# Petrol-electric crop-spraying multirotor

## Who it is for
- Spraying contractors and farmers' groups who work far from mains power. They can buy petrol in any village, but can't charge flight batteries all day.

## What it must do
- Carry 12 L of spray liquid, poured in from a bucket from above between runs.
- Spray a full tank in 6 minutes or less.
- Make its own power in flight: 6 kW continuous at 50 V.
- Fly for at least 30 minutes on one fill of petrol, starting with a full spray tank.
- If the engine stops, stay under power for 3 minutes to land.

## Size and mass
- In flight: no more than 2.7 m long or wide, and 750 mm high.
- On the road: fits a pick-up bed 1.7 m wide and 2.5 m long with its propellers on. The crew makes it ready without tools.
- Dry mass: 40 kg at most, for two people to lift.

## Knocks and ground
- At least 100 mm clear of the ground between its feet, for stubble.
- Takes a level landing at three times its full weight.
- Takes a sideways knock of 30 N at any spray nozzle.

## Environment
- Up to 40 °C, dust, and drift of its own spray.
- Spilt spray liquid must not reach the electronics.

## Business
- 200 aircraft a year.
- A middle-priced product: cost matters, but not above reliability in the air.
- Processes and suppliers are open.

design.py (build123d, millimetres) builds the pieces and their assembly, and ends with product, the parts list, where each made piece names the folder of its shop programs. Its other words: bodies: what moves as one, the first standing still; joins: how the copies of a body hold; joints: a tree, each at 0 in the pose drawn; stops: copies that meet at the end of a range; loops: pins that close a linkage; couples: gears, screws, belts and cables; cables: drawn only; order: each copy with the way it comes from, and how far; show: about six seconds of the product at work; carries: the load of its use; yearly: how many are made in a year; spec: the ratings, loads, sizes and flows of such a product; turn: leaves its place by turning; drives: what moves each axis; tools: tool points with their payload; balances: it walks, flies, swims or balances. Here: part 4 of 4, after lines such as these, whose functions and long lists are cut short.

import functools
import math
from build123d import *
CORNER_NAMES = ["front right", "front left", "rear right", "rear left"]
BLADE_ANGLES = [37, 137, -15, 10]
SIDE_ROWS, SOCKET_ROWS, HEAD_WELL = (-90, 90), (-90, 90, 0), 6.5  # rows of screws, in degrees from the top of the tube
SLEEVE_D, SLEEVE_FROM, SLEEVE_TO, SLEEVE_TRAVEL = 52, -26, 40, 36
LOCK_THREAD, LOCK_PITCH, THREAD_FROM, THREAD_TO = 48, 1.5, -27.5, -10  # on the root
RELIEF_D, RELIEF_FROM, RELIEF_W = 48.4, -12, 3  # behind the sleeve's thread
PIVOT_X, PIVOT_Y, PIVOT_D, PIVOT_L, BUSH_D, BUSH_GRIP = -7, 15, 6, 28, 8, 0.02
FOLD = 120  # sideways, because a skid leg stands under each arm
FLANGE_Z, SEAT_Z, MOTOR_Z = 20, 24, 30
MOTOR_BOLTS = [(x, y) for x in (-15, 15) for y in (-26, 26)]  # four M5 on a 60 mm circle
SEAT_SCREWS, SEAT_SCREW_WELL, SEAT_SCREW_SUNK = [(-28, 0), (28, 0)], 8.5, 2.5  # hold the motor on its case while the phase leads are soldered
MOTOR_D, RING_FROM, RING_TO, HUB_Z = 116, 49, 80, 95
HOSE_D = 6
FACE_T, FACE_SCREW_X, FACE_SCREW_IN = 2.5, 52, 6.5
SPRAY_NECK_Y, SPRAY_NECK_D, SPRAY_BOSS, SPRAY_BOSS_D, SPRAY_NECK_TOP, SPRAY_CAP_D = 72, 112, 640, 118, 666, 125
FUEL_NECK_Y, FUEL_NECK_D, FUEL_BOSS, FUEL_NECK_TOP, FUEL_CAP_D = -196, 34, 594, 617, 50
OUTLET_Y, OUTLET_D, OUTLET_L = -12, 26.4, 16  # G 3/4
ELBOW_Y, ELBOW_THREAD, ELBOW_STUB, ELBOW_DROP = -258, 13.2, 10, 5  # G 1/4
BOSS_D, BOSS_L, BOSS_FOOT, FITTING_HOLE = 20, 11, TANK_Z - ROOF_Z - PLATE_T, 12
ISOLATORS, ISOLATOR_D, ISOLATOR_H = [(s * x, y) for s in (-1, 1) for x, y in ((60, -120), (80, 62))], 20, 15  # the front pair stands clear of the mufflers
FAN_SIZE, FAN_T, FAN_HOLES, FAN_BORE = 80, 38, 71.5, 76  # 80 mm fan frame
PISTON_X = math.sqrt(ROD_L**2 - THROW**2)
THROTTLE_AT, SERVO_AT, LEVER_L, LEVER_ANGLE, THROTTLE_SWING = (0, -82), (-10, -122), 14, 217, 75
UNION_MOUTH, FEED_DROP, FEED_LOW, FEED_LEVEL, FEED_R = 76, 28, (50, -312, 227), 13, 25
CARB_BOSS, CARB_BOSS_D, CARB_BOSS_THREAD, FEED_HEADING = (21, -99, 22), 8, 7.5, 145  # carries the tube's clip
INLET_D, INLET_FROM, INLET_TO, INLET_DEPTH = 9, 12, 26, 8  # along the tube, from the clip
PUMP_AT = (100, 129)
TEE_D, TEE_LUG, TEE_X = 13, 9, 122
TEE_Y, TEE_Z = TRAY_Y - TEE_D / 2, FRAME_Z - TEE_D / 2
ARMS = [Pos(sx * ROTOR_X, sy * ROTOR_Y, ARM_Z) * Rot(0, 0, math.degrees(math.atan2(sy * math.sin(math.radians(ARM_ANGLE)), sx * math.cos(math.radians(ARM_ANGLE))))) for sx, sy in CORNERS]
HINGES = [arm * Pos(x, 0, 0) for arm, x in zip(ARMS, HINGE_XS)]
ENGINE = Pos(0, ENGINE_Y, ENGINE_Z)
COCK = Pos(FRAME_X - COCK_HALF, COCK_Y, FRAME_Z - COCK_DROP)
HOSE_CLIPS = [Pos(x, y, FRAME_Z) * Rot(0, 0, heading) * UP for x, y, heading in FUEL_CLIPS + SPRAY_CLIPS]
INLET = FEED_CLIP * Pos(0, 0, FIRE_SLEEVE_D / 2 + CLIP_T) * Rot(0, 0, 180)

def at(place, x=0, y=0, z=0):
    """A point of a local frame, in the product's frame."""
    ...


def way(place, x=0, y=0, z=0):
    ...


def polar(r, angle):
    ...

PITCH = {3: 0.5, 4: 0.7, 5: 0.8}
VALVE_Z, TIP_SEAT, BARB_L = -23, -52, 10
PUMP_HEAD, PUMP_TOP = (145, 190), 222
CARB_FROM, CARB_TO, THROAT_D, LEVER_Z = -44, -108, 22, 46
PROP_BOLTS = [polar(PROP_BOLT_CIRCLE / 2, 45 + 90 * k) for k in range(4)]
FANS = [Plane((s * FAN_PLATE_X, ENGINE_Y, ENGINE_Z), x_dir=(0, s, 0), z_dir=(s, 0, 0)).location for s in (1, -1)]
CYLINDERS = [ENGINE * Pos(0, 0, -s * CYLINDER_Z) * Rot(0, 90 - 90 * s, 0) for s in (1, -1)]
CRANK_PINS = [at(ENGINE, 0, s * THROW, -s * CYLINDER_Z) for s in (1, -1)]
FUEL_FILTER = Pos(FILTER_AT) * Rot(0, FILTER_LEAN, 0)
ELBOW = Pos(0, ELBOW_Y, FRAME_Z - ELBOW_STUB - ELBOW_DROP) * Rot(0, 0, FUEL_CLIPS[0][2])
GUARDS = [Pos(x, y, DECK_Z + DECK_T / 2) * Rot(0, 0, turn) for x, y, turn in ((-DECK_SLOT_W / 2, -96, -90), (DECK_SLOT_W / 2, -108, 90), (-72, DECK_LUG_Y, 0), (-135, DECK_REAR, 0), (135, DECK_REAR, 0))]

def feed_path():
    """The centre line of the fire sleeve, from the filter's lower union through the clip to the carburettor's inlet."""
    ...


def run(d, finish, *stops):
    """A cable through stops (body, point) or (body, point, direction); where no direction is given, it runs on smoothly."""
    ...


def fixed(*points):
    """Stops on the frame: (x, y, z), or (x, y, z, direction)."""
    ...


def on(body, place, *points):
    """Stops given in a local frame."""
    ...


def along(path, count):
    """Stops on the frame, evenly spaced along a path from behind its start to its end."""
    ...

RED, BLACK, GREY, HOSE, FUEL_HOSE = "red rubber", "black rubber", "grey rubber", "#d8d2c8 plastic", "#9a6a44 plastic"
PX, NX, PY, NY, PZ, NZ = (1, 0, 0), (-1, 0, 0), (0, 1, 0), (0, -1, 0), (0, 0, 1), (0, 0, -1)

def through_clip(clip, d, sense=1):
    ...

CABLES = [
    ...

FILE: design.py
    *[run(HOSE_D, HOSE, *fixed((s * 12, TEE_Y, TEE_Z), (s * (TEE_X - 10), TEE_Y, TEE_Z))) for s in (1, -1)],
    # fuel: elbow, cock, filter, carburettor; the whole line lies in the open, and is clipped to the frame where it crosses the alternator's fan, 33 over the blades
    run(HOSE_D, FUEL_HOSE, *on("frame", ELBOW, (11, 0, 0, PX), (21, 0, 0, PX)), *[stop for clip in HOSE_CLIPS[:2] for stop in through_clip(clip, HOSE_D)], *on("frame", COCK, (-28, 0, 0, PX), (-17, 0, 0, PX))),

    run(HOSE_D, FUEL_HOSE, *on("frame", COCK, (0, -15, 0, NY), (0, -26, 0, NY)), *fixed((155, -234, 401), (171, -260, 403), (172, -290, 418), (152, -322, 423)),
        *on("frame", FUEL_FILTER, (0, 0, UNION_MOUTH, NZ), (0, 0, -54, NZ))),
    # Under the deck the line is semi-rigid PTFE, in the fire sleeve. Between union and clip it is too short to reach muffler or pipe, and its bends take up the engine's shake.
    {**run(HOSE_D, FUEL_HOSE, *on("frame", FUEL_FILTER, (0, 0, -58, NZ), (0, 0, -UNION_MOUTH, NZ)), *along(feed_path(), 16),
           *on("frame", ENGINE * INLET, (INLET_FROM + INLET_DEPTH, 0, 0, PX))), "material": "PTFE fuel tube 6 x 4, 260 C"},
]


# ---------------------------------------------------------------- the product
def copies(name, count, first=1):
    return [f"{name}-{k}" for k in range(first, first + count)]


def of_arm(k, *names):
    """Arm k's copies of each piece; (name, n) where an arm has n of them."""
    counted = [(name, 1) if isinstance(name, str) else name for name in names]
    return [copy for name, n in counted for copy in copies(name, n, k * n + 1)]


STUBS, TUBES = copies("Front stub", 2) + copies("Rear stub", 2), copies("Front arm tube", 2) + copies("Rear arm tube", 2)
PROPELLERS = ["Right propeller-1", "Left propeller-1", "Left propeller-2", "Right propeller-2"]
SPIN = [-1, 1, 1, -1]
MOTOR = "brushless outrunner motor 116 mm, 85 rpm/V, 50 V 2400 W"
GENERATOR = "generator set 6000 W 50 V: 111 cc two-stroke twin with starter-alternator, rotor sensor, ignition, throttle servo and heat shields on its mufflers"
PUMP, FAN = "diaphragm pump 5 L/min with brushless motor 50 V 100 W and driver", "fan 80 x 38 with brushless motor 50 V 24 W and tacho output"
LOW_SCREW = "ultra-low head socket screw M3 x 4, head 6 x 0.8"
SWITCH = "sealed two-pole toggle switch with locking lever and gold contacts, 30 V 3 A, bushing M6 x 0.75"
COCK_UNIT, PROPELLER = "flanged angle fuel cock with FKM seals and 6 mm push-in ports", "carbon propeller 40 x 13.1 inch, balanced"
MOTOR_FIXED, MOTOR_MOVING = ["Motor base", "Motor boot", "Motor stator", ("Motor bearing", 2)], ["Motor magnet ring", "Motor bell"]
GENERATOR_PIECES = {  # piece: copies, material, finish, grams
    "Upper crankcase": (1, "aluminium", "aluminium", 380), "Lower crankcase": (1, "aluminium", "aluminium", 310), "Main bearing": (2, "steel", "steel", 39), "Crank seal": (1, "rubber FKM", "black rubber", 6),
    "Cylinder": (2, "aluminium", "dark grey paint", 350), "Spark plug": (2, "steel", "steel", 55), "Crankshaft": (1, "steel", "steel", 800), "Connecting rod": (2, "steel", "steel", 60),
    "Piston": (2, "aluminium", "aluminium", 70), "Engine carrier": (1, "aluminium", "black paint", 270), "Alternator stator": (1, "copper", "copper", 1550), "Alternator drum": (1, "steel", "steel", 1100),
    "Alternator fan": (1, "PA6-GF30", "black plastic", 35), "Left muffler": (1, "aluminium", "black paint", 205), "Right muffler": (1, "aluminium", "black paint", 205),
    "Carburettor": (1, "aluminium", "dark grey paint", 260), "Air filter": (1, "wire mesh and rubber", "#2e2428 plastic", 120), "Throttle": (1, "brass", "brass", 15), "Servo case": (1, "PA6", "black plastic", 55),
    "Servo horn": (1, "aluminium", "aluminium", 4), "Throttle link": (1, "steel", "steel", 4), "Ignition module": (1, "potted electronics", "black plastic", 150), "Ignition pickup": (1, "PA6", "#b01c3c plastic", 10)}
UNLOCKED = SLEEVE_TRAVEL / LOCK_PITCH * 360


def made(name, material, finish, **more):
    return {name: {"folder": name.lower().replace(" ", "_"), "material": material, "finish": finish, **more}}


def bought(name, sold_as, material, finish, grams, **more):
    return {name: {"bought": sold_as, "material": material, "finish": finish, "grams": grams, **more}}


def standard(size, *names, **more):
    return {name: {"bought": size, **more} for name in names}


def thread(male, d, pitch, start, end):
    return {"male": male, "d": d, "pitch": pitch, "from": list(start), "to": list(end)}


def joint(name, kind, parent, point, axis, **more):
    return {"name": name, "type": kind, "on": parent, "moves": name, "at": list(point), "axis": list(axis), **more}


def along_arm(k):
    """The turn that lays a propeller along its arm."""
    return round((ARMS[k].orientation.Z - BLADE_ANGLES[k] + 90) % 180 - 90)


def ready_to_fold(k):
    """Sleeve off its thread and blades out of the way. A side arm passes the next propeller; the others fold after their neighbours."""
    name, ahead = CORNER_NAMES[k], [2, 0, 3, 1][k]
    other = CORNER_NAMES[ahead]
    if k in (0, 3):
        return {f"{name} sleeve.turn": UNLOCKED, f"{name} rotor": along_arm(k) + 20, f"{other} rotor": along_arm(ahead) - 60}
    return {**ready_to_fold(ahead), f"{other} arm": FOLD, f"{name} sleeve.turn": UNLOCKED, f"{name} rotor": along_arm(k)}


def put(names, direction, travel, **more):
    return {"put": [names] if isinstance(names, str) else names, "from": [round(v, 4) for v in direction], "travel": travel, **more}


def arm_steps(k):
    out, back, side = way(ARMS[k], 1, 0, 0), way(ARMS[k], -1, 0, 0), way(ARMS[k], 0, 1, 0)
    own = lambda *names: of_arm(k, *names)
    rows = lambda screws, angles, n: [put(own((screws, n * len(angles)))[n * r:n * r + n], way(ARMS[k] * Rot(angle, 0, 0), 0, 0, 1), 20) for r, angle in enumerate(angles)]
    name, (upper_bush, lower_bush), (root_liner, knuckle_liner) = CORNER_NAMES[k], own(("Hinge bush", 2)), own(("Lead liner", 2))
    return [
        # The motor's three leads pass the bushes and are soldered to the speed controller before that is potted and the lid goes on.
        {"group": f"{name} drive", "steps": [{"put": own("Controller case")}, put(own(("Lead bush", 3)), out, 10), put(own(*MOTOR_FIXED, *MOTOR_MOVING), PZ, 40), put(own(("Seat screw", 2)), NZ, 20),
                                             put(own("Speed controller"), NZ, 30), put(own("Controller lid"), NZ, 20), put(own(("Lid screw", 4)), NZ, 20)]},
        {"group": f"{name} sleeve", "steps": [{"put": own("Lock sleeve")}, put(own("Drag ring"), out, 25)]},
        # Block, stub, hinge and tube are bonded in a jig that sets their length and holds the block's foot level; the mount is levelled in it before it is clamped.
        {"group": f"{name} arm", "steps": [
            {"put": own("Hinge knuckle")}, put(upper_bush, PZ, 40), put(lower_bush, NZ, 40), put(knuckle_liner, out, 80), put(TUBES[k], out, 80), *rows("Knuckle screw", SOCKET_ROWS, 2),
            put(own("Hinge root"), back, 40), put(own("Hinge pin"), PZ, 50), put(root_liner, back, 90), put(STUBS[k], back, 90), *rows("Root screw", SOCKET_ROWS, 2),
            put(own("Arm block"), back, 70), *rows("Stub screw", SIDE_ROWS, 1), put(own("Harness grommet"), back, 15), put(f"@{name} sleeve", out, 660), put(own("Stop ring"), out, 560),
            put(own("Motor mount"), out, 150), *rows("Mount screw", SIDE_ROWS, 3), put(own(("Clamp screw", 3)), side, 40), put(own("Navigation lamp"), out, 20), put(own("End cap"), out, 30),
            put(own("Lead seal"), PZ, 20), put(f"@{name} drive", PZ, 40), put(own(("Motor screw", 4)), NZ, 70),
            put(own("Lance socket"), NZ, 20), put(own(("Lance screw", 2)), NZ, 70), put(own("Lance tube"), NZ, 50), put(own("Nozzle body"), NZ, 40), put(own("Nozzle cap"), NZ, 20)]}]


def rotor_steps(k):
    return [{"put": of_arm(k, "Hose tie", ("Lance tie", 2)), "in_place": "tied"}, put(of_arm(k, "Hose union"), NZ, 60), put(PROPELLERS[k], PZ, 40), put(of_arm(k, "Propeller washer"), PZ, 20), put(of_arm(k, ("Propeller screw", 4)), PZ, 40)]


ORDER = [
    *[step for k in range(4) for step in arm_steps(k)],
    *[{"group": f"skid {n}", "steps": [{"put": [f"Skid-{n}"]}, {"put": [f"Skid shoe-{n}", f"Skid shoe-{n + 2}"], "along": f"Skid-{n}"},
                                       *[put(of_arm(k, name), way(ARMS[k], -1, 0, 0), travel) for k in (n - 1, n + 1) for name, travel in (("Leg saddle", 60), ("Skid plug", 20))]]} for n in (1, 2)],
    {"group": "front panel", "steps": [{"put": ["Front panel-1"]}, put(["Head lamp-1", "Head lamp-2", "Camera-1"], NY, 40), put("Obstacle radar-1", PY, 30)]},
    {"group": "rear panel", "steps": [{"put": ["Rear panel-1"]}, put(["Stop switch-1", "Ignition switch-1"], NY, 40), put(copies("Switch nut", 2), PY, 30), put("Aerial-1", PY, 30), put("Aerial nut-1", NY, 20)]},
    {"group": "spray tank", "steps": [{"put": ["Spray tank-1"]}, put(copies("Tank boss", 6, 5), NZ, 30), put("Spray neck-1", PZ, 20), put("Tank outlet-1", NZ, 20), put("Spray cap-1", PZ, 40),
                                      put("Tank bush-1", PX, 20), put("Level switch-1", PX, 60)]},
    {"group": "fuel tank", "steps": [{"put": ["Fuel tank-1"]}, put([*copies("Tank boss", 4), "Tank boss-11"], NZ, 30), put("Fuel outlet-1", NZ, 20), put("Fuel neck-1", PZ, 20), put("Fuel cap-1", PZ, 40),
                                     put("Fuel gauge-1", NZ, 20), put("Gauge screw-1", NZ, 20), put("Fuel elbow-1", NZ, 20)]},
    {"group": "tray", "steps": [{"put": ["Battery tray-1"]}, put(copies("Tray nut", 4), NX, 20), put(copies("Tray nut", 4, 5), PX, 20),
                                put("Hose tee-1", NY, 20), put("Tee screw-1", PY, 30), put("Tee nut-1", NY, 10)]},
    {"group": "deck", "steps": [{"put": ["Engine deck-1"]}, put(copies("Isolator", 4), PZ, 20), put(copies("Isolator screw", 4), NZ, 20),
                                *[put(f"Edge guard-{n}", way(place, 0, 1, 0), 10) for n, place in enumerate(GUARDS, 1)]]},
    {"group": "generator", "steps": [{"put": [copy for name, (n, *_) in GENERATOR_PIECES.items() for copy in copies(name, n)]}, put("@deck", NY, 330), put(copies("Engine screw", 4), PZ, 110),
                                     put("Feed clip-1", PZ, 20), {"put": ["Fire sleeve-1"], "in_place": "threaded"}, put("Feed clip screw-1", PZ, 20),
                                     put(copies("Lead clip", 3, 4), PZ, 20), put(copies("Clip screw", 3, 8), PZ, 20), put(copies("Clip nut", 3, 8), NZ, 10),
                                     put("Lead cleat-1", PZ, 20), put("Lead cleat-2", PZ, 20), put(copies("Cleat screw", 2), PZ, 40), put(copies("Cleat nut", 2), NZ, 10),
                                     put("Right fan plate-1", PX, 50), put("Left fan plate-1", NX, 50), put(copies("Fan plate screw", 4), PZ, 30), put(copies("Fan plate nut", 4), NZ, 8),
                                     *[step for n, side, inward in ((1, PX, NX), (2, NX, PX)) for step in (put([f"Fan frame-{n}", f"Fan impeller-{n}"], side, 20), put(f"Fan cowl-{n}", side, 60),
                                                                                                           put(copies("Fan screw", 4, 4 * n - 3), side, 70), put(copies("Fan nut", 4, 4 * n - 3), inward, 12))]]},
    {"put": ["Bottom plate-1"]}, put(copies("Frame nut", 4), PZ, 20), put(copies("Board standoff", 4), NZ, 20), put(copies("Grommet", 4), PZ, 20), put("Battery socket-1", NZ, 30),
    put(copies("Socket screw", 2), NZ, 40), put(copies("Socket nut", 2), PZ, 10),
    put("Current sensor-1", PZ, 20), put(copies("Sensor screw", 2), PZ, 70), put(copies("Sensor nut", 2), NZ, 10),
    put(copies("Hose clip", 4) + copies("Lead clip", 3), NZ, 20), put(copies("Clip screw", 7), NZ, 20), put(copies("Clip nut", 7), PZ, 10),
    put(["Fuel cock-1", "Fuel cock lever-1"], NZ, 20), put(copies("Cock screw", 2), NZ, 30), put(copies("Cock nut", 2), PZ, 10),
    put("Distribution board-1", PZ, 20), put(copies("Board screw", 4), PZ, 20), put(["Damping pad-1", "Radio-1"], PZ, 20), put("Flight controller-1", PZ, 20),
    put(copies("Side panel", 2), PZ, 20), put(copies("Spacer", 10)[1::2], NX, 14), put(copies("Spacer", 10)[::2], PX, 14), put(copies("Frame screw", 20), NZ, 20),
    put(copies("Deck post", 4), NZ, 20), put(copies("Post screw", 4), PZ, 30),
    put(copies("Hose tee", 2, 2), NZ, 25), put(copies("Tee screw", 2, 2), NZ, 30), put(copies("Tee nut", 2, 2), PZ, 10),
    put(["@front panel"], PZ, 80), put(["@rear panel"], PZ, 80), put(copies("Panel screw", 4), NZ, 20),
    *[put(f"@{name} arm", PZ, 90) for name in CORNER_NAMES], put("Top plate-1", PZ, 40), put(copies("Block screw", 16), PZ, 20), put(copies("Frame screw", 20, 21), PZ, 20), put(copies("Panel screw", 4, 5), PZ, 20),
    put("@skid 1", NZ, 60), put("@skid 2", NZ, 60), put(copies("Saddle screw", 16), NZ, 40), put(copies("Leg screw", 8), NZ, 30),
    put("@tray", NZ, 40), put(copies("Tray screw", 4), NZ, 30), put("Terrain radar-1", NZ, 20),
    put("Mast grommet-1", PZ, 10), put("Mast socket-1", PZ, 20), put(copies("Mast screw", 2), PZ, 60), put(copies("Mast nut", 2), NZ, 10), put("Mast tube-1", PZ, 40), put("Mast socket-2", PZ, 40), put("Satellite receiver-1", PZ, 20),
    put(["Pump body-1", "Pump rotor-1"], PX, 30), put("Flow meter-1", PX, 30), put("Generator controller-1", NX, 30), put(copies("Unit screw", 4), PX, 70), put(copies("Unit screw", 4, 5), NX, 70),
    put("@generator", NZ, 150), put(copies("Deck screw", 4), NZ, 30), {"put": copies("Post tie", 2), "in_place": "tied"},
    # Every lead is now bolted or plugged to the board through the open windows; those of level switch and fuel gauge hang out below, and plug into their sensors later.
    put("Tank seal-1", PZ, 20), put("@spray tank", PZ, 320), put("@fuel tank", PZ, 170), put(copies("Tank washer", 10), NZ, 10), put(copies("Tank screw", 10), NZ, 230), put("Strainer-1", NZ, 30),
    put(["Fuel filter-1", *copies("Fuel union", 2)], NY, 30), {"put": ["Filter tie-1"], "in_place": "tied"},
    put("Standby battery-1", PY, 90), {"put": ["Battery strap-1"], "in_place": "threaded"}, put("Battery plug-1", NZ, 20),
    *[step for k in range(4) for step in rotor_steps(k)],
]

# Screws in tapped metal or clinched nuts are set with medium threadlocker, which is no piece here
# "glue" is structural epoxy on tubes and sockets, potting on the speed controllers, sealant on lamps, camera and end caps, and adhesive pads under the avionics
# "weld" on the tanks is a spin weld, the battery strap's "tie" is its buckle, and the battery plug's "press" is the grip of its sprung contacts
# The unions of spray and fuel lines have no join: they hang on their hoses, which are only drawn
JOINS = [
    *[join for k in range(4) for n in [k + 1] for join in [
        [STUBS[k], f"Arm block-{n}", "glue"], [f"Leg saddle-{n}", f"Skid-{k % 2 + 1}", "clamp"], [f"Stop ring-{n}", f"Hinge knuckle-{n}", "snap"],
        [f"Lead liner-{2 * n - 1}", f"Hinge root-{n}", "press"], [f"Lead liner-{2 * n}", f"Hinge knuckle-{n}", "press"],
        [STUBS[k], f"Hinge root-{n}", "glue"], [TUBES[k], f"Hinge knuckle-{n}", "glue"], [f"Hinge pin-{n}", f"Hinge root-{n}", "press"],
        *[[copy, f"Hinge knuckle-{n}", "press"] for copy in of_arm(k, ("Hinge bush", 2))], [f"Motor mount-{n}", TUBES[k], "clamp"], *[[copy, f"Lance socket-{n}", "tie"] for copy in of_arm(k, ("Lance tie", 2))],
        [f"Skid shoe-{n}", f"Skid-{k % 2 + 1}", "glue"], [f"End cap-{n}", TUBES[k], "glue"], [f"Navigation lamp-{n}", TUBES[k], "glue"], [f"Speed controller-{n}", f"Controller case-{n}", "glue"], [f"Lead seal-{n}", f"Controller lid-{n}", "glue"], [f"Harness grommet-{n}", STUBS[k], "press"],
        [f"Lance tube-{n}", f"Lance socket-{n}", "glue"], [f"Nozzle body-{n}", f"Lance tube-{n}", "glue"], [f"Hose tie-{n}", TUBES[k], "tie"],
        [f"Skid plug-{n}", f"Skid-{k % 2 + 1}", "press"], *[[bush, f"Controller case-{n}", "press"] for bush in of_arm(k, ("Lead bush", 3))]]],
    *[[copy, "Bottom plate-1", "press"] for copy in copies("Frame nut", 4) + copies("Board standoff", 4)], *[[copy, "Battery tray-1", "press"] for copy in copies("Tray nut", 8)],
    *[[copy, "Spray tank-1", "weld"] for copy in ("Spray neck-1", "Tank outlet-1", *copies("Tank boss", 6, 5))], *[[copy, "Fuel tank-1", "weld"] for copy in ("Fuel neck-1", "Fuel outlet-1", *copies("Tank boss", 4), "Tank boss-11")],
    ["Tank bush-1", "Spray tank-1", "press"], ["Level switch-1", "Tank bush-1", "press"], ["Post tie-1", "Deck post-3", "tie"], ["Post tie-2", "Deck post-4", "tie"],
    *[[copy, "Front panel-1", "glue"] for copy in ("Head lamp-1", "Head lamp-2", "Camera-1", "Obstacle radar-1")],
    ["Battery plug-1", "Battery socket-1", "press"], ["Battery strap-1", "Standby battery-1", "tie"],
    ["Damping pad-1", "Distribution board-1", "glue"], ["Flight controller-1", "Damping pad-1", "glue"], ["Radio-1", "Bottom plate-1", "glue"], ["Terrain radar-1", "Bottom plate-1", "glue"],
    *[["Mast tube-1", copy, "glue"] for copy in copies("Mast socket", 2)], *[[copy, "Engine deck-1", "clamp"] for copy in copies("Edge guard", len(GUARDS))],
    ["Satellite receiver-1", "Mast socket-2", "glue"], ["Tank seal-1", "Top plate-1", "glue"], ["Flow meter-1", "Battery tray-1", "glue"], ["Filter tie-1", "Fuel filter-1", "tie"], ["Filter tie-1", "Deck post-2", "tie"],
    ["Feed clip-1", "Fire sleeve-1", "clamp"],
]

STAINLESS = {"material": "stainless steel 304", "finish": "steel"}
ALUMINIUM, STRONG, SHEET, DARK, SILVER = "aluminium 6061-T6", "aluminium 7075-T6", "aluminium 5052-H32", "#1e1e21 anodised aluminium", "aluminium"
SIDES = ["right", "left"]

product = {
    "name": "Hybrid petrol-electric spraying quadcopter",
    "yearly": 200,
    "pieces": {
        **made("Bottom plate", ALUMINIUM, DARK), **made("Top plate", ALUMINIUM, DARK), **made("Side panel", SHEET, DARK), **made("Spacer", ALUMINIUM, SILVER),
        **made("Front panel", "PA12", "black plastic"), **made("Rear panel", "PA12", "black plastic"),
        **made("Arm block", ALUMINIUM, DARK), **made("Leg saddle", ALUMINIUM, DARK), **made("Skid", ALUMINIUM, "black paint"), **made("Skid shoe", "rubber EPDM", "black rubber"),
        **made("Front stub", ALUMINIUM, DARK), **made("Rear stub", ALUMINIUM, DARK), **made("Front arm tube", ALUMINIUM, DARK), **made("Rear arm tube", ALUMINIUM, DARK),
        **made("Hinge root", STRONG, DARK, threads=[thread(True, LOCK_THREAD, LOCK_PITCH, (THREAD_TO, 0, 0), (THREAD_FROM, 0, 0))]), **made("Hinge knuckle", STRONG, DARK),
        **made("Lock sleeve", ALUMINIUM, "#e08a1e anodised aluminium", threads=[thread(False, LOCK_THREAD, LOCK_PITCH, (SLEEVE_FROM, 0, 0), (RELIEF_FROM, 0, 0))]),
        **made("Motor mount", ALUMINIUM, SILVER), **made("Controller case", ALUMINIUM, SILVER), **made("Controller lid", ALUMINIUM, SILVER), **made("Lead seal", "rubber NBR", "black rubber"),
        **made("End cap", "PA6", "clear"), **made("Propeller washer", ALUMINIUM, DARK),
        **made("Lance socket", ALUMINIUM, DARK), **made("Lance tube", ALUMINIUM, DARK), **made("Mast socket", ALUMINIUM, DARK, folder="lance_socket"), **made("Mast tube", ALUMINIUM, DARK),
        **made("Spray tank", "HDPE", "#dedbd6 plastic"), **made("Fuel tank", "HDPE", "#dedbd0 plastic"),
        **made("Tank seal", "foam", "black foam"), **made("Engine deck", ALUMINIUM, SILVER), **made("Deck post", ALUMINIUM, SILVER), **made("Lead cleat", "PA12", "black plastic"),
        **made("Left fan plate", SHEET, "#d9984a anodised aluminium"), **made("Right fan plate", SHEET, "#d9984a anodised aluminium"), **made("Fan cowl", "ASA", "black plastic"),
        **made("Battery tray", SHEET, DARK), **made("Distribution board", "FR4", "green"),
        **bought("Left propeller", f"{PROPELLER}, anticlockwise", "carbon fibre", "#3c3c40 plastic", 240), **bought("Right propeller", f"{PROPELLER}, clockwise", "carbon fibre", "#3c3c40 plastic", 240),
        **bought("Motor base", MOTOR, "aluminium", SILVER, 190, threads=[thread(False, d, PITCH[d], (x, y, MOTOR_Z), (x, y, 41)) for d, places in ((5, MOTOR_BOLTS), (4, SEAT_SCREWS)) for x, y in places]),
        **bought("Motor boot", MOTOR, "rubber", "black rubber", 6),
        **bought("Motor stator", MOTOR, "copper", "copper", 430), **bought("Motor bearing", MOTOR, "steel", "steel", 16), **bought("Motor magnet ring", MOTOR, "steel", "black paint", 270),
        **bought("Motor bell", MOTOR, "aluminium", SILVER, 190, threads=[thread(False, 4, 0.7, (x, y, HUB_Z), (x, y, HUB_Z - 12)) for x, y in PROP_BOLTS]),
        **bought("Speed controller", "brushless speed controller module 80 V 80 A with 12 V lamp output, potted", "potted electronics", "black plastic", 75),
        **bought("Navigation lamp", "LED lamp disc 35 mm, 12 V 1 W", "FR4", "white plastic", 4),
        **{name: {"bought": GENERATOR, "material": material, "finish": finish, "grams": grams} for name, (n, material, finish, grams) in GENERATOR_PIECES.items()},
        **bought("Carburettor", GENERATOR, *GENERATOR_PIECES["Carburettor"][1:], threads=[thread(False, 3, PITCH[3], CARB_BOSS, Vector(CARB_BOSS) - (0, 0, CARB_BOSS_THREAD))]),
        **bought("Generator controller", "starter-generator controller 50 V 6000 W, with throttle governor, charge limit by battery current and temperature, servo supply, over-voltage clamp and 150 A fuse", "aluminium", DARK, 620),
        **bought("Isolator", "fail-safe silicone mount 20 x 15 with interlocked plates, 200 C, M5 female both ends", "silicone on stainless steel", "black rubber", 16,
                 threads=[thread(False, 5, 0.8, (0, 0, 0), (0, 0, 6.5)), thread(False, 5, 0.8, (0, 0, ISOLATOR_H), (0, 0, ISOLATOR_H - 6.5))]),
        **bought("Fan frame", FAN, "PBT-GF30", "black plastic", 130), **bought("Fan impeller", FAN, "PBT-GF30", "black plastic", 50),
        **bought("Pump body", PUMP, "PP", "grey plastic", 270), **bought("Pump rotor", PUMP, "steel", "black paint", 70),
        **bought("Strainer", "suction strainer G3/4 with gasket and 12 mm outlet", "PP", "black plastic", 35, threads=[thread(False, OUTLET_D, 1.814, (0, 0, 12), (0, 0, 0))]),
        **bought("Flow meter", "turbine flow meter 6 mm, 5 V, self-adhesive foot", "PA6", "black plastic", 35), **bought("Level switch", "level switch on 8 mm stem, with M8 socket", "PP", "white plastic", 8),
        **bought("Hose tee", "push-in tee 6 mm with lug", "PBT", "black plastic", 8), **bought("Hose union", "push-in union 6 mm", "PBT", "black plastic", 5), **bought("Fuel union", "push-in union 6 mm, FKM seals", "PBT", "black plastic", 5),
        **bought("Nozzle body", "nozzle body with diaphragm check valve", "PA6", "black plastic", 35, threads=[thread(True, 18, 1.5, (0, 0, TIP_SEAT), (0, 0, -40))]),
        **bought("Nozzle cap", "nozzle cap with flat fan tip 110-015", "acetal", "#14906c plastic", 8, threads=[thread(False, 18, 1.5, (0, 0, 8), (0, 0, 0))]),
        **bought("Spray neck", "spin-weld filler neck 112 mm", "HDPE", "#dedbd6 plastic", 50, threads=[thread(True, SPRAY_NECK_D, 3, (0, 0, SPRAY_NECK_TOP - SPRAY_BOSS), (0, 0, 1.5))]),
        **bought("Fuel neck", "spin-weld filler neck 34 mm", "HDPE", "#dedbd0 plastic", 12, threads=[thread(True, FUEL_NECK_D, 3, (0, 0, FUEL_NECK_TOP - FUEL_BOSS), (0, 0, 1.5))]),
        **bought("Tank outlet", "spin-weld fitting G3/4", "HDPE", "#dedbd6 plastic", 6, threads=[thread(True, OUTLET_D, 1.814, (0, 0, OUTLET_L), (0, 0, 1.5))]),
        **bought("Spray cap", "vented tank lid 125 mm with EPDM gasket", "PP", "#e6e4e2 plastic", 90, threads=[thread(False, SPRAY_NECK_D, 3, (0, 0, -24), (0, 0, 0))]),
        **bought("Fuel cap", "vented fuel cap 50 mm with NBR gasket", "acetal", "black plastic", 25, threads=[thread(False, FUEL_NECK_D, 3, (0, 0, -21), (0, 0, 0))]),
        **bought("Tank bush", "tank grommet 8 x 12", "rubber FKM", "black rubber", 2), **bought("Fuel filter", "inline fuel filter 6 mm", "PA6", "#e0b48c plastic", 12),
        **bought("Tank boss", "blind spin-weld boss with brass thread M5", "HDPE", "#dedbd6 plastic", 7, threads=[thread(False, 5, 0.8, (0, 0, -BOSS_FOOT), (0, 0, BOSS_L - 2))]),
        **bought("Fuel outlet", "spin-weld fitting G1/4", "HDPE", "#dedbd0 plastic", 2, threads=[thread(True, ELBOW_THREAD, 1.337, (0, 0, ELBOW_STUB), (0, 0, 1.5))]),
        **bought("Fuel elbow", "elbow G1/4 with swivel nut, gauze, FKM seals and 6 mm push-in outlet", "acetal", "black plastic", 6, threads=[thread(False, ELBOW_THREAD, 1.337, (0, 0, ELBOW_DROP + 8), (0, 0, ELBOW_DROP))]),
        **bought("Hose clip", "cushioned P-clip 6 mm", "stainless steel with NBR cushion", "black rubber", 2), **bought("Lead clip", "cushioned P-clip 3 mm", "stainless steel with NBR cushion", "black rubber", 1),
        **bought("Fire sleeve", "thin-wall fire sleeve for 6 mm tube, 8 outside, 260 C, cut to 125", "silicone on glass fibre", "#9a6a44 rubber", 4),
        **bought("Feed clip", "cushioned P-clip 8 mm, 200 C", "stainless steel with FKM cushion", "black rubber", 3), **standard("ISO7380 M3x8", "Feed clip screw", **STAINLESS),
        **bought("Edge guard", "clip-on edge trim for 3 mm sheet, 48 long", "rubber NBR", "black rubber", 2), **bought("Lance tie", "cable tie 2 mm", "PA6", "black plastic", 0.2),
        **bought("Fuel cock", COCK_UNIT, "acetal", "black plastic", 17),
        **bought("Fuel cock lever", COCK_UNIT, "acetal", "black plastic", 2), **bought("Fuel gauge", "through-wall ultrasonic level sensor 5 V with coupling pad, lug and M8 socket", "PA6", "black plastic", 14),
        **bought("Hose tie", "cable tie 4 mm", "PA6", "black plastic", 1), **bought("Filter tie", "cable tie 3 mm", "PA6", "black plastic", 1), **bought("Post tie", "cable tie 3 mm, short", "PA6", "black plastic", 0.5),
        **bought("Lead bush", "cable sleeve 4 x 5.5 x 6", "silicone", "black rubber", 0.1), **bought("Skid plug", "ribbed plug for tube 25 x 2", "rubber EPDM", "black rubber", 3),
        **bought("Harness grommet", "cable grommet for tube 35 x 1.5", "rubber EPDM", "black rubber", 6), **bought("Mast grommet", "slit grommet 3 x 10", "rubber EPDM", "black rubber", 0.6),
        **bought("Grommet", "grommet for 28 mm hole", "rubber EPDM", "black rubber", 4), **bought("Hinge bush", "friction bush 6 x 8 x 8, a PTFE-faced tolerance ring that slips at 3 N m", "stainless spring steel 301", "steel", 1),
        **bought("Stop ring", "flat-wire snap ring for shaft 41", "stainless spring steel 301", "blackened steel", 3, flexible=True), **bought("Lead liner", "flanged plastic bush 15 x 17 x 12", "PA6", "black plastic", 1),
        **bought("Hinge pin", "hardened dowel ISO 8734 6 x 28", "stainless steel 420", "steel", 6),
        **bought("Standby battery", "hard-cased lithium battery 12S 44.4 V 10 Ah 25C, 40C for 30 s, with 250 A slow fuse, protection and thermistor", "lithium cells", "#23304a plastic", 2800),
        **bought("Battery strap", "webbing strap 25 mm with buckle", "fabric", "black fabric", 20),
        **bought("Battery socket", "keyed anti-spark panel socket 100 V 250 A, 350 A for 30 s", "PA6", "yellow plastic", 50), **bought("Battery plug", "keyed anti-spark plug 100 V 250 A, 350 A for 30 s", "PA6", "yellow plastic", 45),
        **bought("Current sensor", "split-core Hall current sensor +-400 A, 5 V 0.1 W, window 21", "PBT", "black plastic", 65),
        **bought("Damping pad", "self-adhesive damping foam pad", "foam", "black foam", 1), **bought("Flight controller", "flight controller 5 V 2 W with two supply inputs", "aluminium", SILVER, 75),
        **bought("Radio", "control and video radio 5 V 3 W with push-pull kill output, self-adhesive", "aluminium", DARK, 35),
        **bought("Aerial", "stub aerial 2.4 GHz on SMA bulkhead", "ABS", "black plastic", 8, threads=[thread(True, 6.35, 0.706, (0, 0, -8), (0, 0, 0))]),
        **bought("Aerial nut", "SMA bulkhead nut 1/4-36", "brass", "brass", 0.5, threads=[thread(False, 6.35, 0.706, (0, 0, 0), (0, 0, 3))]),
        **bought("Satellite receiver", "satellite receiver with compass 5 V 0.5 W, self-adhesive", "ABS", "white plastic", 40),
        **bought("Terrain radar", "altitude radar 60 GHz, 12 V 1.5 W, self-adhesive", "ABS", "black plastic", 40), **bought("Obstacle radar", "obstacle radar 24 GHz, 12 V 1.5 W, self-adhesive", "ABS", "black plastic", 20),
        **bought("Head lamp", "LED lamp 20 mm, 12 V 3 W", "aluminium", "#fff2d0 plastic", 14), **bought("Camera", "bullet camera 20 mm, 12 V 1 W", "aluminium", "black plastic", 18),
        **bought("Stop switch", SWITCH, "PA6", "steel", 6, threads=[thread(True, 6, 0.75, (0, 0, 6), (0, 0, -FACE_T))]),
        **bought("Ignition switch", SWITCH, "PA6", "steel", 6, threads=[thread(True, 6, 0.75, (0, 0, 6), (0, 0, -FACE_T))]),
        **standard("ISO4035 M6x0.75", "Switch nut"), **standard("ORING 41x1.5", "Drag ring"),
        **{name: bought(name, LOW_SCREW, "stainless steel 304", "steel", 0.35, threads=[thread(True, 3, 0.5, (0, 0, -4), (0, 0, 0))])[name] for name in ("Root screw", "Knuckle screw")},
        **standard("CLINCH M4", "Frame nut", "Tray nut"), **standard("STANDOFF M3x8", "Board standoff"), **standard("TAPPING 2.9x9.5", "Panel screw"),
        **standard("ISO7380 M3x5", "Stub screw", "Mount screw"), **standard("ISO7380 M3x8", "Board screw", "Lid screw"),
        **standard("ISO7380 M3x10", "Frame screw", "Socket screw", "Sensor screw", "Clip screw"), **standard("ISO4762 M4x35", "Cleat screw"),
        **standard("ISO7380 M3x10", "Cock screw", **STAINLESS), **standard("ISO10511 M3", "Cock nut", **STAINLESS),
        **standard("ISO7380 M4x8", "Tray screw", "Unit screw"), **standard("ISO7380 M4x12", "Seat screw", "Fan plate screw"),
        **standard("ISO7380 M5x8", "Isolator screw"), **standard("ISO7380 M5x12", "Block screw", "Gauge screw"), **standard("ISO7089 M5", "Tank washer"),
        **standard("ISO10511 M3", "Tee nut", "Socket nut", "Sensor nut", "Clip nut", "Mast nut"), **standard("ISO10511 M4", "Fan plate nut", "Fan nut", "Cleat nut"), **standard("ISO4762 M3x20", "Tee screw"),
        **standard("ISO4762 M3x12", "Lance screw", "Mast screw"), **standard("ISO4762 M3x16", "Clamp screw"), **standard("ISO4762 M4x20", "Leg screw"), **standard("ISO4762 M4x25", "Propeller screw"), **standard("ISO4762 M4x55", "Fan screw"),
        **standard("ISO4762 M5x12", "Post screw", "Deck screw", "Engine screw"), **standard("ISO4762 M5x16", "Saddle screw"), **standard("ISO4762 M5x20", "Motor screw"), **standard("ISO4762 M5x80", "Tank screw"),
    },
    "bodies": {
        "frame": [],
        **{f"{name} arm": [TUBES[k], f"Lead liner-{2 * k + 2}", *of_arm(k, "Hinge knuckle", ("Hinge bush", 2), ("Knuckle screw", 6), "Stop ring", "Motor mount", ("Mount screw", 6), ("Clamp screw", 3), "Navigation lamp", "End cap", "Controller case",
                                              ("Lead bush", 3), "Speed controller", "Controller lid", ("Lid screw", 4), "Lead seal", *MOTOR_FIXED, ("Seat screw", 2), ("Motor screw", 4), "Lance socket", ("Lance screw", 2), "Lance tube", "Nozzle body",
                                              "Nozzle cap", "Hose tie", ("Lance tie", 2), "Hose union")] for k, name in enumerate(CORNER_NAMES)},
        **{f"{name} sleeve": of_arm(k, "Lock sleeve", "Drag ring") for k, name in enumerate(CORNER_NAMES)},
        **{f"{name} rotor": [PROPELLERS[k], *of_arm(k, *MOTOR_MOVING, "Propeller washer", ("Propeller screw", 4))] for k, name in enumerate(CORNER_NAMES)},
        "crank": ["Crankshaft-1", "Alternator drum-1", "Alternator fan-1"], "servo": ["Servo horn-1"], "throttle": ["Throttle-1"], "link": ["Throttle link-1"], "pump": ["Pump rotor-1"], "fuel cock": ["Fuel cock lever-1"],
        **{f"{side} {body}": [f"{piece}-{n + 1}"] for n, side in enumerate(SIDES) for body, piece in (("rod", "Connecting rod"), ("piston", "Piston"), ("fan", "Fan impeller"))},
    },
    "joins": JOINS,
    "joints": [
        # A sleeve turns and slides on its arm, and screws onto the root.
        # The two friction bushes hold an arm wherever it is left, with 6 N m or 11 N at the motor; folded and tilted by 10 degrees it asks 2 N m.
        *[entry for k, name in enumerate(CORNER_NAMES) for entry in (
            joint(f"{name} arm", "hinge", "frame", at(HINGES[k], PIVOT_X, PIVOT_Y), PZ, range=[0, FOLD], after=ready_to_fold(k), holds_by=[f"Hinge bush-{2 * k + 1}", f"Hinge pin-{k + 1}"]),
            joint(f"{name} sleeve", "turn-slide", f"{name} arm", at(HINGES[k]), way(HINGES[k], 1, 0, 0), range={"turn": [0, UNLOCKED], "slide": [0, SLEEVE_TRAVEL]}, holds_by=of_arm(k, "Drag ring", "Hinge knuckle")),
            joint(f"{name} rotor", "hinge", f"{name} arm", at(ARMS[k], 0, 0, RING_FROM), PZ))],
        joint("crank", "hinge", "frame", at(ENGINE), PZ),
        *[joint(f"{side} rod", "hinge", "crank", pin, PZ) for side, pin in zip(SIDES, CRANK_PINS)],
        *[joint(f"{side} piston", "slide", "frame", at(place, PISTON_X), way(place, 1, 0, 0)) for side, place in zip(SIDES, CYLINDERS)],
        joint("servo", "hinge", "frame", at(ENGINE, *SERVO_AT, LEVER_Z + 12), NZ, range=[0, THROTTLE_SWING]),
        joint("throttle", "hinge", "frame", at(ENGINE, *THROTTLE_AT, 20), NZ),
        joint("link", "hinge", "servo", at(ENGINE * Pos(*SERVO_AT), *polar(LEVER_L, LEVER_ANGLE), LEVER_Z - 1), PZ),
        joint("fuel cock", "hinge", "frame", at(COCK), PX, range=[0, 90], holds_by=["Fuel cock-1", "Fuel cock lever-1"]),
        joint("pump", "hinge", "frame", (*PUMP_AT, PUMP_TOP), PZ),
        *[joint(f"{side} fan", "hinge", "frame", at(place, 0, 0, FAN_T / 2), way(place, 0, 0, 1)) for side, place in zip(SIDES, FANS)],
    ],
    "stops": [*[{"joint": f"{name} arm", "at": end, "between": of_arm(k, "Hinge knuckle", "Hinge root")} for k, name in enumerate(CORNER_NAMES) for end in (0, FOLD)],
              *[{"joint": f"{name} sleeve.slide", "at": end, "between": of_arm(k, "Lock sleeve", piece)} for k, name in enumerate(CORNER_NAMES) for end, piece in ((0, "Hinge knuckle"), (SLEEVE_TRAVEL, "Stop ring"))],
              *[{"joint": "fuel cock", "at": end, "between": ["Fuel cock lever-1", "Fuel cock-1"]} for end in (0, 90)]],
    "couples": [{"follows": f"{name} sleeve.slide", "drive": f"{name} sleeve.turn", "ratio": LOCK_PITCH / 360, "between": of_arm(k, "Lock sleeve", "Hinge root")} for k, name in enumerate(CORNER_NAMES)],
    "loops": [*[{"between": [f"{side} rod", f"{side} piston"], "at": list(at(place, PISTON_X)), "axis": PZ} for side, place in zip(SIDES, CYLINDERS)],
              {"between": ["link", "throttle"], "at": list(at(ENGINE * Pos(*THROTTLE_AT), *polar(LEVER_L, LEVER_ANGLE), LEVER_Z - 1)), "axis": PZ}],
    "drives": [
        # 85 rpm/V is 0.112 N m an ampere: 49 A rated and the controller's 80 A at peak. Hover at take-off mass takes 4.9 N m at 2460 rpm; the peak gives 3300 rpm and 215 N.
        *[{"joint": f"{name} rotor", "by": of_arm(k, "Motor stator", "Motor magnet ring"), "rated": 5.5, "peak": 9, "speed": 3300 * 6} for k, name in enumerate(CORNER_NAMES)],
        {"joint": "crank", "by": ["Upper crankcase-1", "Crankshaft-1"], "rated": 7.5, "peak": 9, "speed": 8500 * 6},
        {"joint": "servo", "by": ["Servo case-1", "Servo horn-1"], "rated": 0.6, "peak": 1, "speed": 600},
        {"joint": "pump", "by": ["Pump body-1", "Pump rotor-1"], "rated": 0.15, "peak": 0.3, "speed": 3500 * 6},
        *[{"joint": f"{side} fan", "by": [f"Fan frame-{n + 1}", f"Fan impeller-{n + 1}"], "rated": 0.02, "peak": 0.04, "speed": 9000 * 6} for n, side in enumerate(SIDES)],
    ],
    "tools": [{"on": "Spray tank-1", "at": [0, 90, 520], "payload_kg": 12}],
    "balances": True,
    "cables": CABLES,
    "order": ORDER,
    "carries": [{"on": ["Spray tank-1"], "newtons": 118}, {"on": ["Fuel tank-1"], "newtons": 34}],  # 12 L of spray, and 4.7 L of petrol at the filling limit
    "show": [
        {"move": {"crank": 720, "right fan": 720, "left fan": 720, "servo": THROTTLE_SWING}, "seconds": 0.8},
        {"move": {"crank": 3600, "right fan": 3600, "left fan": 3600, "pump": 2160, **{f"{name} rotor": spin * 1440 for name, spin in zip(CORNER_NAMES, SPIN)}}, "seconds": 3, "steady": True},
        {"move": {"servo": 0, **{f"{name} sleeve.turn": UNLOCKED for name in CORNER_NAMES}, **{f"{name} rotor": SPIN[k] * 1440 + along_arm(k) for k, name in enumerate(CORNER_NAMES)}}, "seconds": 1},
        {"move": {f"{name} arm": FOLD for name in CORNER_NAMES}, "seconds": 1.5},
    ],
    "spec": {"grams": 33000, "volts": 50, "watts": 6000, "size": [None, None, 672],  # dry mass: take-off mass less spray and fuel
             "flows": [{"of": "water", "bar": 0.05, "in": [0, SPRAY_NECK_Y, SPRAY_BOSS], "out": [20, OUTLET_Y, 171], "bore": 8},
                       {"of": "petrol", "bar": 0.02, "in": [0, FUEL_NECK_Y, FUEL_BOSS], "out": list(at(ELBOW, 8)), "bore": 3},
                       {"of": "petrol", "bar": 0.02, "in": list(at(COCK, -13)), "out": list(at(COCK, 0, -11)), "open": {"fuel cock": 0}, "shut": {"fuel cock": 90}, "bore": 3}],
             "loads": [{"on": f"Motor bell-{k + 1}", "newtons": 215, "way": [0, 0, 1], "at": list(at(ARMS[k], 0, 0, HUB_Z))} for k in range(4)]},
}
